**Kick-off: reducing tee for overhead fibre raceway**

Our customer makes a yellow raceway system that carries fibre cables above datacentre racks. Its installers need a tee fitting that takes a 6 x 4 inch branch off a 12 x 4 inch run, at 90 degrees and on the same level. Plan for 10,000 a year.

**Use**
- Cables up to 5 mm thick must never bend tighter than ten diameters. They go in and come out without unplugging, and meet no sharp edge or gap.
- The permitted fill weighs about 70 N in this fitting. The floor may sag 2 mm at most, after years of load.
- Fitters lean on rims: 50 N sideways must not crack or permanently bend one.
- One person holds it overhead on a ladder: 1.1 kg at most.
- Space above the racks: 410 mm along the run, 500 mm across it.
- Indoors, 0 to 50 °C, UL 94 V-0.

**Must fit**
- The customer's couplers slide over the three ends and grip the last 40 mm. They take open troughs 95 mm deep inside, with 3.2 mm walls leaning out 4 degrees and 12.7 mm outside foot rounds. Outside width is 342 mm (run) and 167 mm (branch), measured 9.5 mm under the rim; above that the outside is upright. They stop the walls at their tops, and the floor must reach the same plane. Under the floor they leave 10 mm, with nothing crosswise in their way.
- The customer will shape a cover to our tee, using its standard sprung hook: 12.5 mm wide, 2.5 mm thick, 4 mm over the barb. It hangs outside the wall and catches 21 to 23 mm under the rim.

We have no gauges for these parts yet.

**Cost and shop**
Works cost: 9 dollars each, without tooling. We are a plastics moulding shop. Our largest press closes with 700 tonnes, and our small toolroom wants tools that open in one straight line. Allow a minute of handwork per fitting.

The designer's answer:

**Two bends inside 410 mm**

The couplers fix the three end profiles, so my first real choice is what happens between them. A 5 mm cable at ten diameters needs a 50 mm bend. Cables enter the branch from both directions, so both inner corners need it. I take 50.8 mm, 2 inches, on the cable side of the wall at the rim. Because the walls lean outward, the radius grows further down, to about 57 mm at the floor. The tightest place is therefore the rim.

Along the run I need the 167 mm branch, two curves of 48.3 mm measured on the outer face, and a plain length at each end for the coupler. I allow 45 mm of plain end against the 40 mm asked. That makes 354 mm, and I settle on 368.3 mm. Two other layouts lose on length:

- Bends of 100 mm would suit thicker trunk cables, but need 167 + 2 x 97.5 + 2 x 45 = 452 mm.
- An equal 12 inch tee with a reducer behind it needs 342 + 2 x 48.3 + 2 x 45 = 529 mm.

The branch ends 270 mm from the run's centre line. The top stays open, so cables are laid in and lifted out with their plugs on. They slide over the rims on the way, where a square edge would be sharp, so the rims have a 0.75 mm radius on the cable side. On the curves this brings the very top of the rim to 50.1 mm, still above 50 mm. The back wall is straight, and through cables lie along it.

**One piece, and which plastic**

Formed sheet is the cheap way to start, but it cannot give closed catches for the cover hooks or ribs under the floor. Nine catches glued on each fitting would be 90,000 joints a year, far beyond a minute of handwork. One injection moulding has everything in it and needs no assembly.

For the material I compare flame-retardant ABS with a PC/ABS blend. The blend stands more heat, but 50 °C does not call for it and it costs more per kilogram. The 9 dollar aim decides for ABS V-0, coloured yellow right through so there is no paint. The grade must hold its V-0 rating at 1.5 mm, because the wall gets that thin behind the cover hooks.

**A floor that does not sag**

I rate the floor at 100 N, above the 70 N of the permitted fill. Take a 42 mm strip beside the branch, spanning about 306 mm between the walls. By area it carries 9.4 N. With fixed ends and a modulus of 2,300 MPa, a plain 3.2 mm floor sags FL³/384EI = 2.7 mm, or 1.9 mm at 70 N, and creep takes both well past 2 mm. One rib 9 mm high under that strip raises the second moment from 114 to about 720 mm⁴, and the sag falls to 0.4 mm.

The alternative is a thicker flat floor. Equal stiffness takes 6 mm. Over 1,370 cm² that adds 0.45 kg, where the ribs weigh about 0.11 kg, and the fitting would come to 1.22 kg, over the mass limit. If creep multiplies the sag by 2.5, a 4.8 mm floor would just hold 2 mm at 100 N, and the fitting would weigh 1.03 kg. But that is 0.15 kg more plastic than with ribs, and the thicker floor cools about half as fast. The 9 dollar aim speaks against it, so I use ribs.

The grid has eight ribs along the run and eight across it. Four of the cross ribs carry on along the branch. Rib roots are 1.9 mm, 0.6 of the wall, to avoid sink marks on the cable side, and 1 degree of draft takes them to 1.6 mm at the tip. Nine millimetres fits the 10 mm that the couplers leave. In the last 45 mm of each end I allow only lengthwise ribs, and these finish in 45 degree ramps, so a coupler slides on without hitting a square end.

**Ends that close the floor**

Core and cavity steel meet at the end faces, so I give those faces 3 degrees of draft. Over 85.5 mm of height this pulls the foot of each wall end back by 4.5 mm. Left so, the floor would stop 4.5 mm short of the coupler's stop plane and leave a slot for a cord to drop into. I therefore run the flat of the floor out as a tongue, 305 mm wide in the run and 130 mm in the branch, as far as the tops of the walls. Tongues just wider than the outer ribs, 286 and 111 mm, would leave 10 mm of flat floor short at each side. Its upper edge has a 0.75 mm radius where fibres cross. Inside rounds of 9.5 mm between floor and walls follow from the coupler's outside round and the 3.2 mm wall.

**Catching the cover without slides**

Windows through the wall would catch the hooks, but they put edges beside the cables and need side-moving steel. I put nine loops on the outside instead: three along the back wall at 123.5 mm pitch and three round each curve at 35 degrees. Each loop is open above and below, with a 2 mm bar. Its slot is nearly 14 mm wide and about 5 mm deep at the narrowest, for a hook of 12.5 mm by 4 mm. The bar's underside falls 35 degrees toward the wall, so an upward pull on the cover draws the barb outward, further under the bar.

Steel from the upper half reaches down through each slot. The wall leans inward below it: 11.5 mm under the loop's top, the outer face is 0.8 mm further in. Steel shaped to that face could not be pulled straight up. A relief 1 mm deep at the rim, running out through it, clears the way and also gives the hook room to bend. It leaves 1.5 mm of wall at the rim, against 2.5 mm beside it.

The back wall is the longest straight one, so it gets a ledge 8.5 mm wide and 2 mm thick at the level of the loops' tops. The ledge passes outside the slots unbroken. The curved walls are stiffened by their shape, and the couplers hold most of their straight parts, so they have no ledge.

**The tool**

The mould parts at the loops' tops, 9.5 mm under the rim. Below that line the 4 degree lean is the draft; above it the outside has 0.5 degrees. The projected area is about 1,460 cm². At an assumed 40 MPa in the cavity this needs 5.8 MN, about 600 tonnes. Two cavities would need 1,200, so there is one. At about a minute a shot, a year's 10,000 take some 170 hours.

I want no gate or ejector marks where cables lie. The rib grid grips the fixed half, so I let the moulding stay there: a hydraulic plate pushes it off with a pin in each bay of the grid, and a hot runner feeds the underside through two valve gates. The gates sit on 5 mm posts on the ribs, 71 mm each side of the run's centre line. From there the melt flows about 260 mm to the far rim corners, 81 wall thicknesses; one central gate would mean about 315 mm. The price is a weld line along the middle of the run's floor.

**Fitting it**

Nothing is bought in. The body is moulded, cooled flat, deflashed, gauged and packed. On site the installer levels the supports, pushes a coupler onto each end, pushes in the channels, lays the cables and snaps on the cover. To replace a tee, the cover is taken off, the cables are lifted out, the couplers are released and slid clear, and the tee comes out upward.

**Check against the brief**

- Right angle, same level: met, with the branch drawn square to the run on one flat floor.
- Bend: met as drawn for a cable pulled round either corner wall, with 50.8 mm at the rim, the tightest place, and 50.1 mm on top of its rounded edge. That last figure leaves only about 0.1 mm for moulding tolerance, so the corner radius must grow by the full tolerance before steel is cut.
- Cables in and out without unplugging: met by the open top.
- Edges: missed at the wall ends, which are left square where cables pass, and on the outside of the rims, which cables cross on their way in and out. The tongues' outer edges are rounded, and the rims on the cable side only. The rims' outer edges are drawn square, with notches at the nine loops, and must be rounded too. Before release, the wall ends need the same 0.75 mm radius on the cable side; how core and cavity then meet there has to be worked out.
- Gaps: missed in the corners. The flat of the floor reaches the coupler's stop plane, but the foot rounds beside each tongue stop up to 4.5 mm short of it, and the gap runs on up the wall ends, closing toward their tops. Before release, the floor must reach that plane from wall to wall and the gap up the wall ends must be closed, which makes the steel at the ends harder to fit and has to be worked out together with their radius; the joints are then to be tested in real couplers. Neither change is in the model yet: it still has the square, leaning wall ends, and the short foot rounds beside the tongues.
- Space: met, 368.3 of 410 mm along the run and 449.5 of 500 mm across it, ledge included.
- Mass: met, about 0.88 kg of the 1.1 kg allowed. Some 2,070 cm² of floor and wall at 3.2 mm, plus 5.8 m of rib, is about 750 cm³ at 1.18 g/cm³.
- Sag: to be tested. Beside the branch I estimate 0.4 mm at 100 N and about 1 mm after creep, provided the couplers hold the walls and also carry the ribs. The floor at the branch's mouth has no front wall to hold it and may sag more. If they hold only the walls, the tongues may drop 1.6 mm at once, and creep would take them past 2 mm. The 9 mm ribs have 1 mm to spare in the room given, so the tongues may drop that far before the couplers carry them. The customer must tell us whether the couplers do carry the ribs; if not, the tongues need a stiffer floor or a support under each. The sag at the branch's mouth has to be worked out as well.
- 50 N on a rim: to be tested. I estimate that the back rim moves 4 mm, at about 20 MPa. It will feel soft; I accept that to keep the wall even for moulding.
- 0 to 50 °C and V-0: to be tested. The ABS grade is chosen for both, and its flame rating must be confirmed at 1.5 mm.
- Coupler and hook fit: to be tested. Both are drawn to the given sizes, with 45 mm of plain end. Ends, rib places and loops must be gauged on real couplers and hooks before steel is cut. The gauges for production don't exist yet and must be made to match those parts.
- Press: about 600 of the 700 tonnes at the assumed pressure, to be tested.
- Straight opening: met, with no slides.
- Handwork: only flash to remove and ends to gauge; the time is to be tested.
- Cost: not costed. ABS, the ribbed floor, the single piece and the slide-free tool serve it, but plastic, press time, handwork and packing must be priced and added up against the 9 dollars.

design.py (build123d, millimetres) builds the pieces and their assembly, and ends with product, the parts list, where each made piece names the folder of its shop programs. Its other words: bodies: what moves as one, the first standing still; order: each copy with the way it comes from, and how far; stands: false if it is held, hung or bolted down; mounted: what a wall, door or bench holds; part_of: the larger machine; carries: the load of its use; yearly: how many are made in a year; spec: the ratings, loads, sizes and flows of such a product; tools: tool points with their payload.

FILE: design.py
"""Reducing tee for a fibre raceway: a 12 x 4 inch run with a 6 x 4 inch branch, in one moulding."""
from math import radians, tan

from build123d import *


length = 368.3  # over the tongues and the wall ends' tops
height = 107.2
depth = 95  # floor to rim
run_width = 342  # outside, at the pockets' tops
branch_width = 167
branch_reach = 270  # from the run's centre line to the branch tongue's edge
wall = 3.2
lean = 4  # degrees, walls outward
bend_radius = 50.8  # cable side of the curved walls at the rim; larger further down
foot_radius = 9.5  # inside, floor to wall
band_height = 9.5  # upright strip under the rim, for the cover's skirt
rim_radius = 0.75  # on the rims' cable side
band_draft = 0.5  # degrees: band and reliefs
end_draft = 3  # degrees: wall ends and tongues
coupler_grip = 45  # of each end, free of ledge and cross ribs
overrun = 30  # of the trough's outline, past the ends

# Floor tongues, which reach as far as the wall ends' tops, and across the flat of the floor between the foot rounds
run_tongue_width = 305
branch_tongue_width = 130
tongue_radius = 0.75  # on the edge that the fibres cross

# Pockets for the hooks of a cover that is sold separately
pocket_width = 18  # across the bar
pocket_reach = 6.8
pocket_height = 11.5  # at the bar's outer face
pocket_slope = 35  # degrees: the underside falls toward the wall
pocket_splay = 14  # degrees, each side
pocket_draft = 2
pocket_radius = 1
pocket_sink = 2.5  # of its block into the wall
slot_width, slot_reach = 15, 5.1  # at the rim's level; the slot narrows downward
relief_depth = 1  # at the rim, where it leaves 1.5 of wall
curve_pocket_pitch = 35  # degrees
back_pocket_pitch = 123.5  # a loop under each notch of the back rim
ledge_width, ledge_thickness = 8.5, 2  # stiffens the back wall, and runs on unbroken outside its pockets

# Grid of ribs under the floor, with a pair at each side of each tongue and ramps at all ends
rib_root = 1.9  # 0.6 of the wall, against sink marks
rib_fillet = 0.75
rib_draft = 1
rib_ramp = 45
rib_pair_gap = 22
rib_inset = 11.5  # outer rib from the tongue's side
run_bays = 5  # between the run's two pairs
cross_bays = 2  # from the branch's pairs toward each end of the run

# Two posts on the ribs take the melt from a hot runner's valve gates, about equally far from the rims' corners
gate_post_d = 5  # at the floor

cable_load = 100  # N, rated; patch cords at the highest permitted fill, half of the section, weigh about 70


def rise(run, angle):
    return run * tan(radians(angle))


floor_z = height - depth
rib_height = floor_z - wall
parting_z = height - band_height
tongue_length = rise(parting_z - floor_z, end_draft)
rim_inset = wall - rise(band_height, lean)
flat_inset = rise(parting_z - rib_height, lean) + foot_radius + wall  # the underside is flat inside this
curve_radius = bend_radius - rim_inset  # outside, at the pockets' tops
curve_x, curve_y = branch_width / 2 + curve_radius, -run_width / 2 - curve_radius
run_rib, branch_rib = run_tongue_width / 2 - rib_inset, branch_tongue_width / 2 - rib_inset
run_pitch = 2 * (run_rib - rib_pair_gap) / run_bays
cross_pitch = (length / 2 - coupler_grip - rib_root - branch_rib) / cross_bays
gate_places = [(0, side * 1.5 * run_pitch) for side in (-1, 1)]  # on the second rib each side of the middle

# Each pocket stands on the wall's outer face, with its y pointing away from the cables.
pocket_places = [Location((k * back_pocket_pitch, run_width / 2, parting_z)) for k in (-1, 0, 1)] + [
    Location((side * curve_x, curve_y, parting_z), side * (45 + k * curve_pocket_pitch)) * Location((0, curve_radius), 180)
    for side in (-1, 1) for k in (-1, 0, 1)]


def tapered(plan, amount, angle):
    """The plan extruded up (or down, if amount is negative), narrowing by the draft angle."""
    with BuildPart() as prism:
        extrude(plan, amount=amount, dir=(0, 0, 1))
        neutral = Plane(plan.face().center(), z_dir=(0, 0, amount))
        draft(prism.faces().filter_by(Plane.XY, reverse=True), neutral, angle)
    return prism.part


def outline(z, inset=0):
    """The T at height z, inset from the outer face at the pockets' tops, running on past the three ends."""
    with BuildSketch(Plane.XY.offset(z)) as tee:
        Rectangle(length + 2 * overrun, run_width - 2 * inset)
        Rectangle(branch_width - 2 * inset, branch_reach + overrun, align=(Align.CENTER, Align.MAX))
        fillet(tee.vertices().sort_by_distance((0, -run_width / 2))[:2], curve_radius + inset)
    return tee.sketch


def trough(top, bottom, inset, radius):
    """A solid T with leaning sides and a rounded foot."""
    with BuildPart() as solid:
        add(tapered(outline(top, inset), bottom - top, lean))
        fillet(solid.edges().group_by(Axis.Z)[0], radius)
    return solid.part


def cable_room():
    """The space for the cables, running on past the three ends."""
    return trough(height, floor_z, rim_inset, foot_radius)


def ends(z, inset=0):
    """The rectangle through the three ends, at height z."""
    with BuildSketch(Plane.XY.offset(z)) as plan:
        Rectangle(length - 2 * inset, 2 * (branch_reach - inset))
    return plan.sketch


def tongue_plan(past=0):
    """The three tongues at the floor's level, out to the ends, or past them by the given amount."""
    with BuildSketch(Plane.XY.offset(floor_z)) as plan:
        Rectangle(length + 2 * past, run_tongue_width)
        Rectangle(branch_tongue_width, branch_reach + past, align=(Align.CENTER, Align.MAX))
    return plan.sketch


def tongues():
    """The flat of the floor, out to its three rounded edges."""
    with BuildPart() as plate:
        add(tapered(tongue_plan(), -wall, end_draft))
        top = plate.edges().group_by(Axis.Z)[-1]
        by_x = top.sort_by(Axis.X)
        fillet([by_x[0], by_x[-1], top.sort_by(Axis.Y)[0]], tongue_radius)
    return plate.part


def splayed(width, reach, sink, top=0):
    """A pocket's block, from top to its sloping underside: width across at reach from the wall, widening to sink inside it."""
    root = width / 2 + rise(reach + sink, pocket_splay)
    with BuildSketch(Plane.XY.offset(top)) as plan:
        Polygon((-root, -sink), (root, -sink), (width / 2, reach), (-width / 2, reach), align=None)
        fillet(plan.vertices().group_by(Axis.Y)[-1], pocket_radius)
    with BuildPart() as block:
        add(tapered(plan.sketch, -top - 2 * pocket_height, pocket_draft))
        split(bisect_by=Plane(Location((0, pocket_reach, -pocket_height), (pocket_slope, 0, 0))))
    return block.part


def hook_ways():
    """The slots through the nine pockets, each with its relief up the wall and out through the rim."""
    with BuildPart() as ways:
        with Locations(pocket_places):
            add(splayed(slot_width, slot_reach, wall, band_height))
        add(tapered(outline(height, relief_depth), -depth, -band_draft), mode=Mode.SUBTRACT)
    return ways.part


def rib(span):
    """One rib along x, centred, with its root rounds."""
    with BuildPart() as bar:
        with BuildSketch(Plane.YZ.offset(-span / 2)) as section:
            tip = rib_root / 2 - rise(rib_height, rib_draft)
            Polygon((-tip, 0), (tip, 0), (rib_root / 2, rib_height), (-rib_root / 2, rib_height), align=None)
            with Locations((0, rib_height)):
                Rectangle(2 * rib_root, wall, align=(Align.CENTER, Align.MIN))
            fillet(section.vertices().sort_by_distance((0, rib_height))[:2], rib_fillet)
        extrude(amount=span)
    return bar.part


def ribs():
    """Ribs along the run from end to end, and ribs across it from wall to wall or on to the branch's end."""
    run_ys = [-run_rib, run_rib] + [(k - run_bays / 2) * run_pitch for k in range(run_bays + 1)]
    cross_xs = [branch_rib - rib_pair_gap] + [branch_rib + k * cross_pitch for k in range(cross_bays + 1)]
    with BuildPart() as grid:
        with Locations([(0, y) for y in run_ys]):
            add(rib(length))
        with Locations([(side * x, 0) for side in (-1, 1) for x in cross_xs]):
            add(rib(2 * branch_reach), rotation=(0, 0, 90))
        for limit in (ends(rib_height, tongue_length), outline(rib_height, flat_inset)):
            add(tapered(limit, -rib_height, rib_ramp), mode=Mode.INTERSECT)
    return grid.part


def make_tee_body():
    with BuildSketch(Plane.XY.offset(parting_z)) as ledge:
        with Locations((0, run_width / 2 - wall / 2)):
            Rectangle(length - 2 * coupler_grip, ledge_width + wall / 2, align=(Align.CENTER, Align.MIN))
    with BuildSketch(Plane.XY.offset(rib_height)) as post:
        Circle(gate_post_d / 2)
    with BuildPart() as tee:
        # Outer body with its rim band, cut off at the three ends
        add(trough(parting_z, rib_height, 0, foot_radius + wall))
        add(tapered(outline(parting_z), band_height, band_draft))
        add(tapered(ends(parting_z), -parting_z, end_draft) + tapered(ends(parting_z), band_height, band_draft), mode=Mode.INTERSECT)
        # Ledge and pockets
        add(tapered(ledge.sketch, -ledge_thickness, pocket_draft))
        with Locations(pocket_places):
            add(splayed(pocket_width, pocket_reach, pocket_sink))
        add(hook_ways(), mode=Mode.SUBTRACT)
        # Cable space with its rounded rims, tongues and underside
        add(cable_room(), mode=Mode.SUBTRACT)
        mouth = outline(height, rim_inset)
        fillet([edge for edge in tee.edges().group_by(Axis.Z)[-1]
                if edge.length > wall and edge.distance_to(mouth) < rim_radius], rim_radius)
        add(tongues())
        add(ribs())
        with Locations(gate_places):
            add(tapered(post.sketch, -rib_height, rib_draft))
    return tee.part


if __name__ == "__main__":
    assembly = Compound(children=[
        Location((0, 0, 0)) * make_tee_body(),  # Tee body-1
    ])

product = {
    "name": "Fibre raceway reducing tee, 12 x 4 to 6 x 4 inch",
    "yearly": 10000,
    "pieces": {"Tee body": {"folder": "tee_body", "material": "ABS V0", "finish": "#f0dc14 plastic"}},
    "bodies": {"tee": ["Tee body-1"]},
    "order": [{"put": ["Tee body-1"]}],
    "part_of": "overhead fibre raceway",
    "stands": False,
    "mounted": ["Tee body-1"],  # held only at its three ends, by couplers that are sold separately
    "carries": [{"on": ["Tee body-1"], "newtons": cable_load}],
    "spec": {"size": [length, None, height], "watts": 0, "use": "indoor", "celsius": [0, 50],
             "grams": 880,
             "loads": [{"on": "Tee body-1", "newtons": cable_load, "way": [0, 0, -1]}],  # spread over the floor
             "swap": {"pull": [0, 0, 1], "grip": "Tee body-1", "tools": True}},  # first the cables come out, and the couplers are unscrewed and slid clear
}
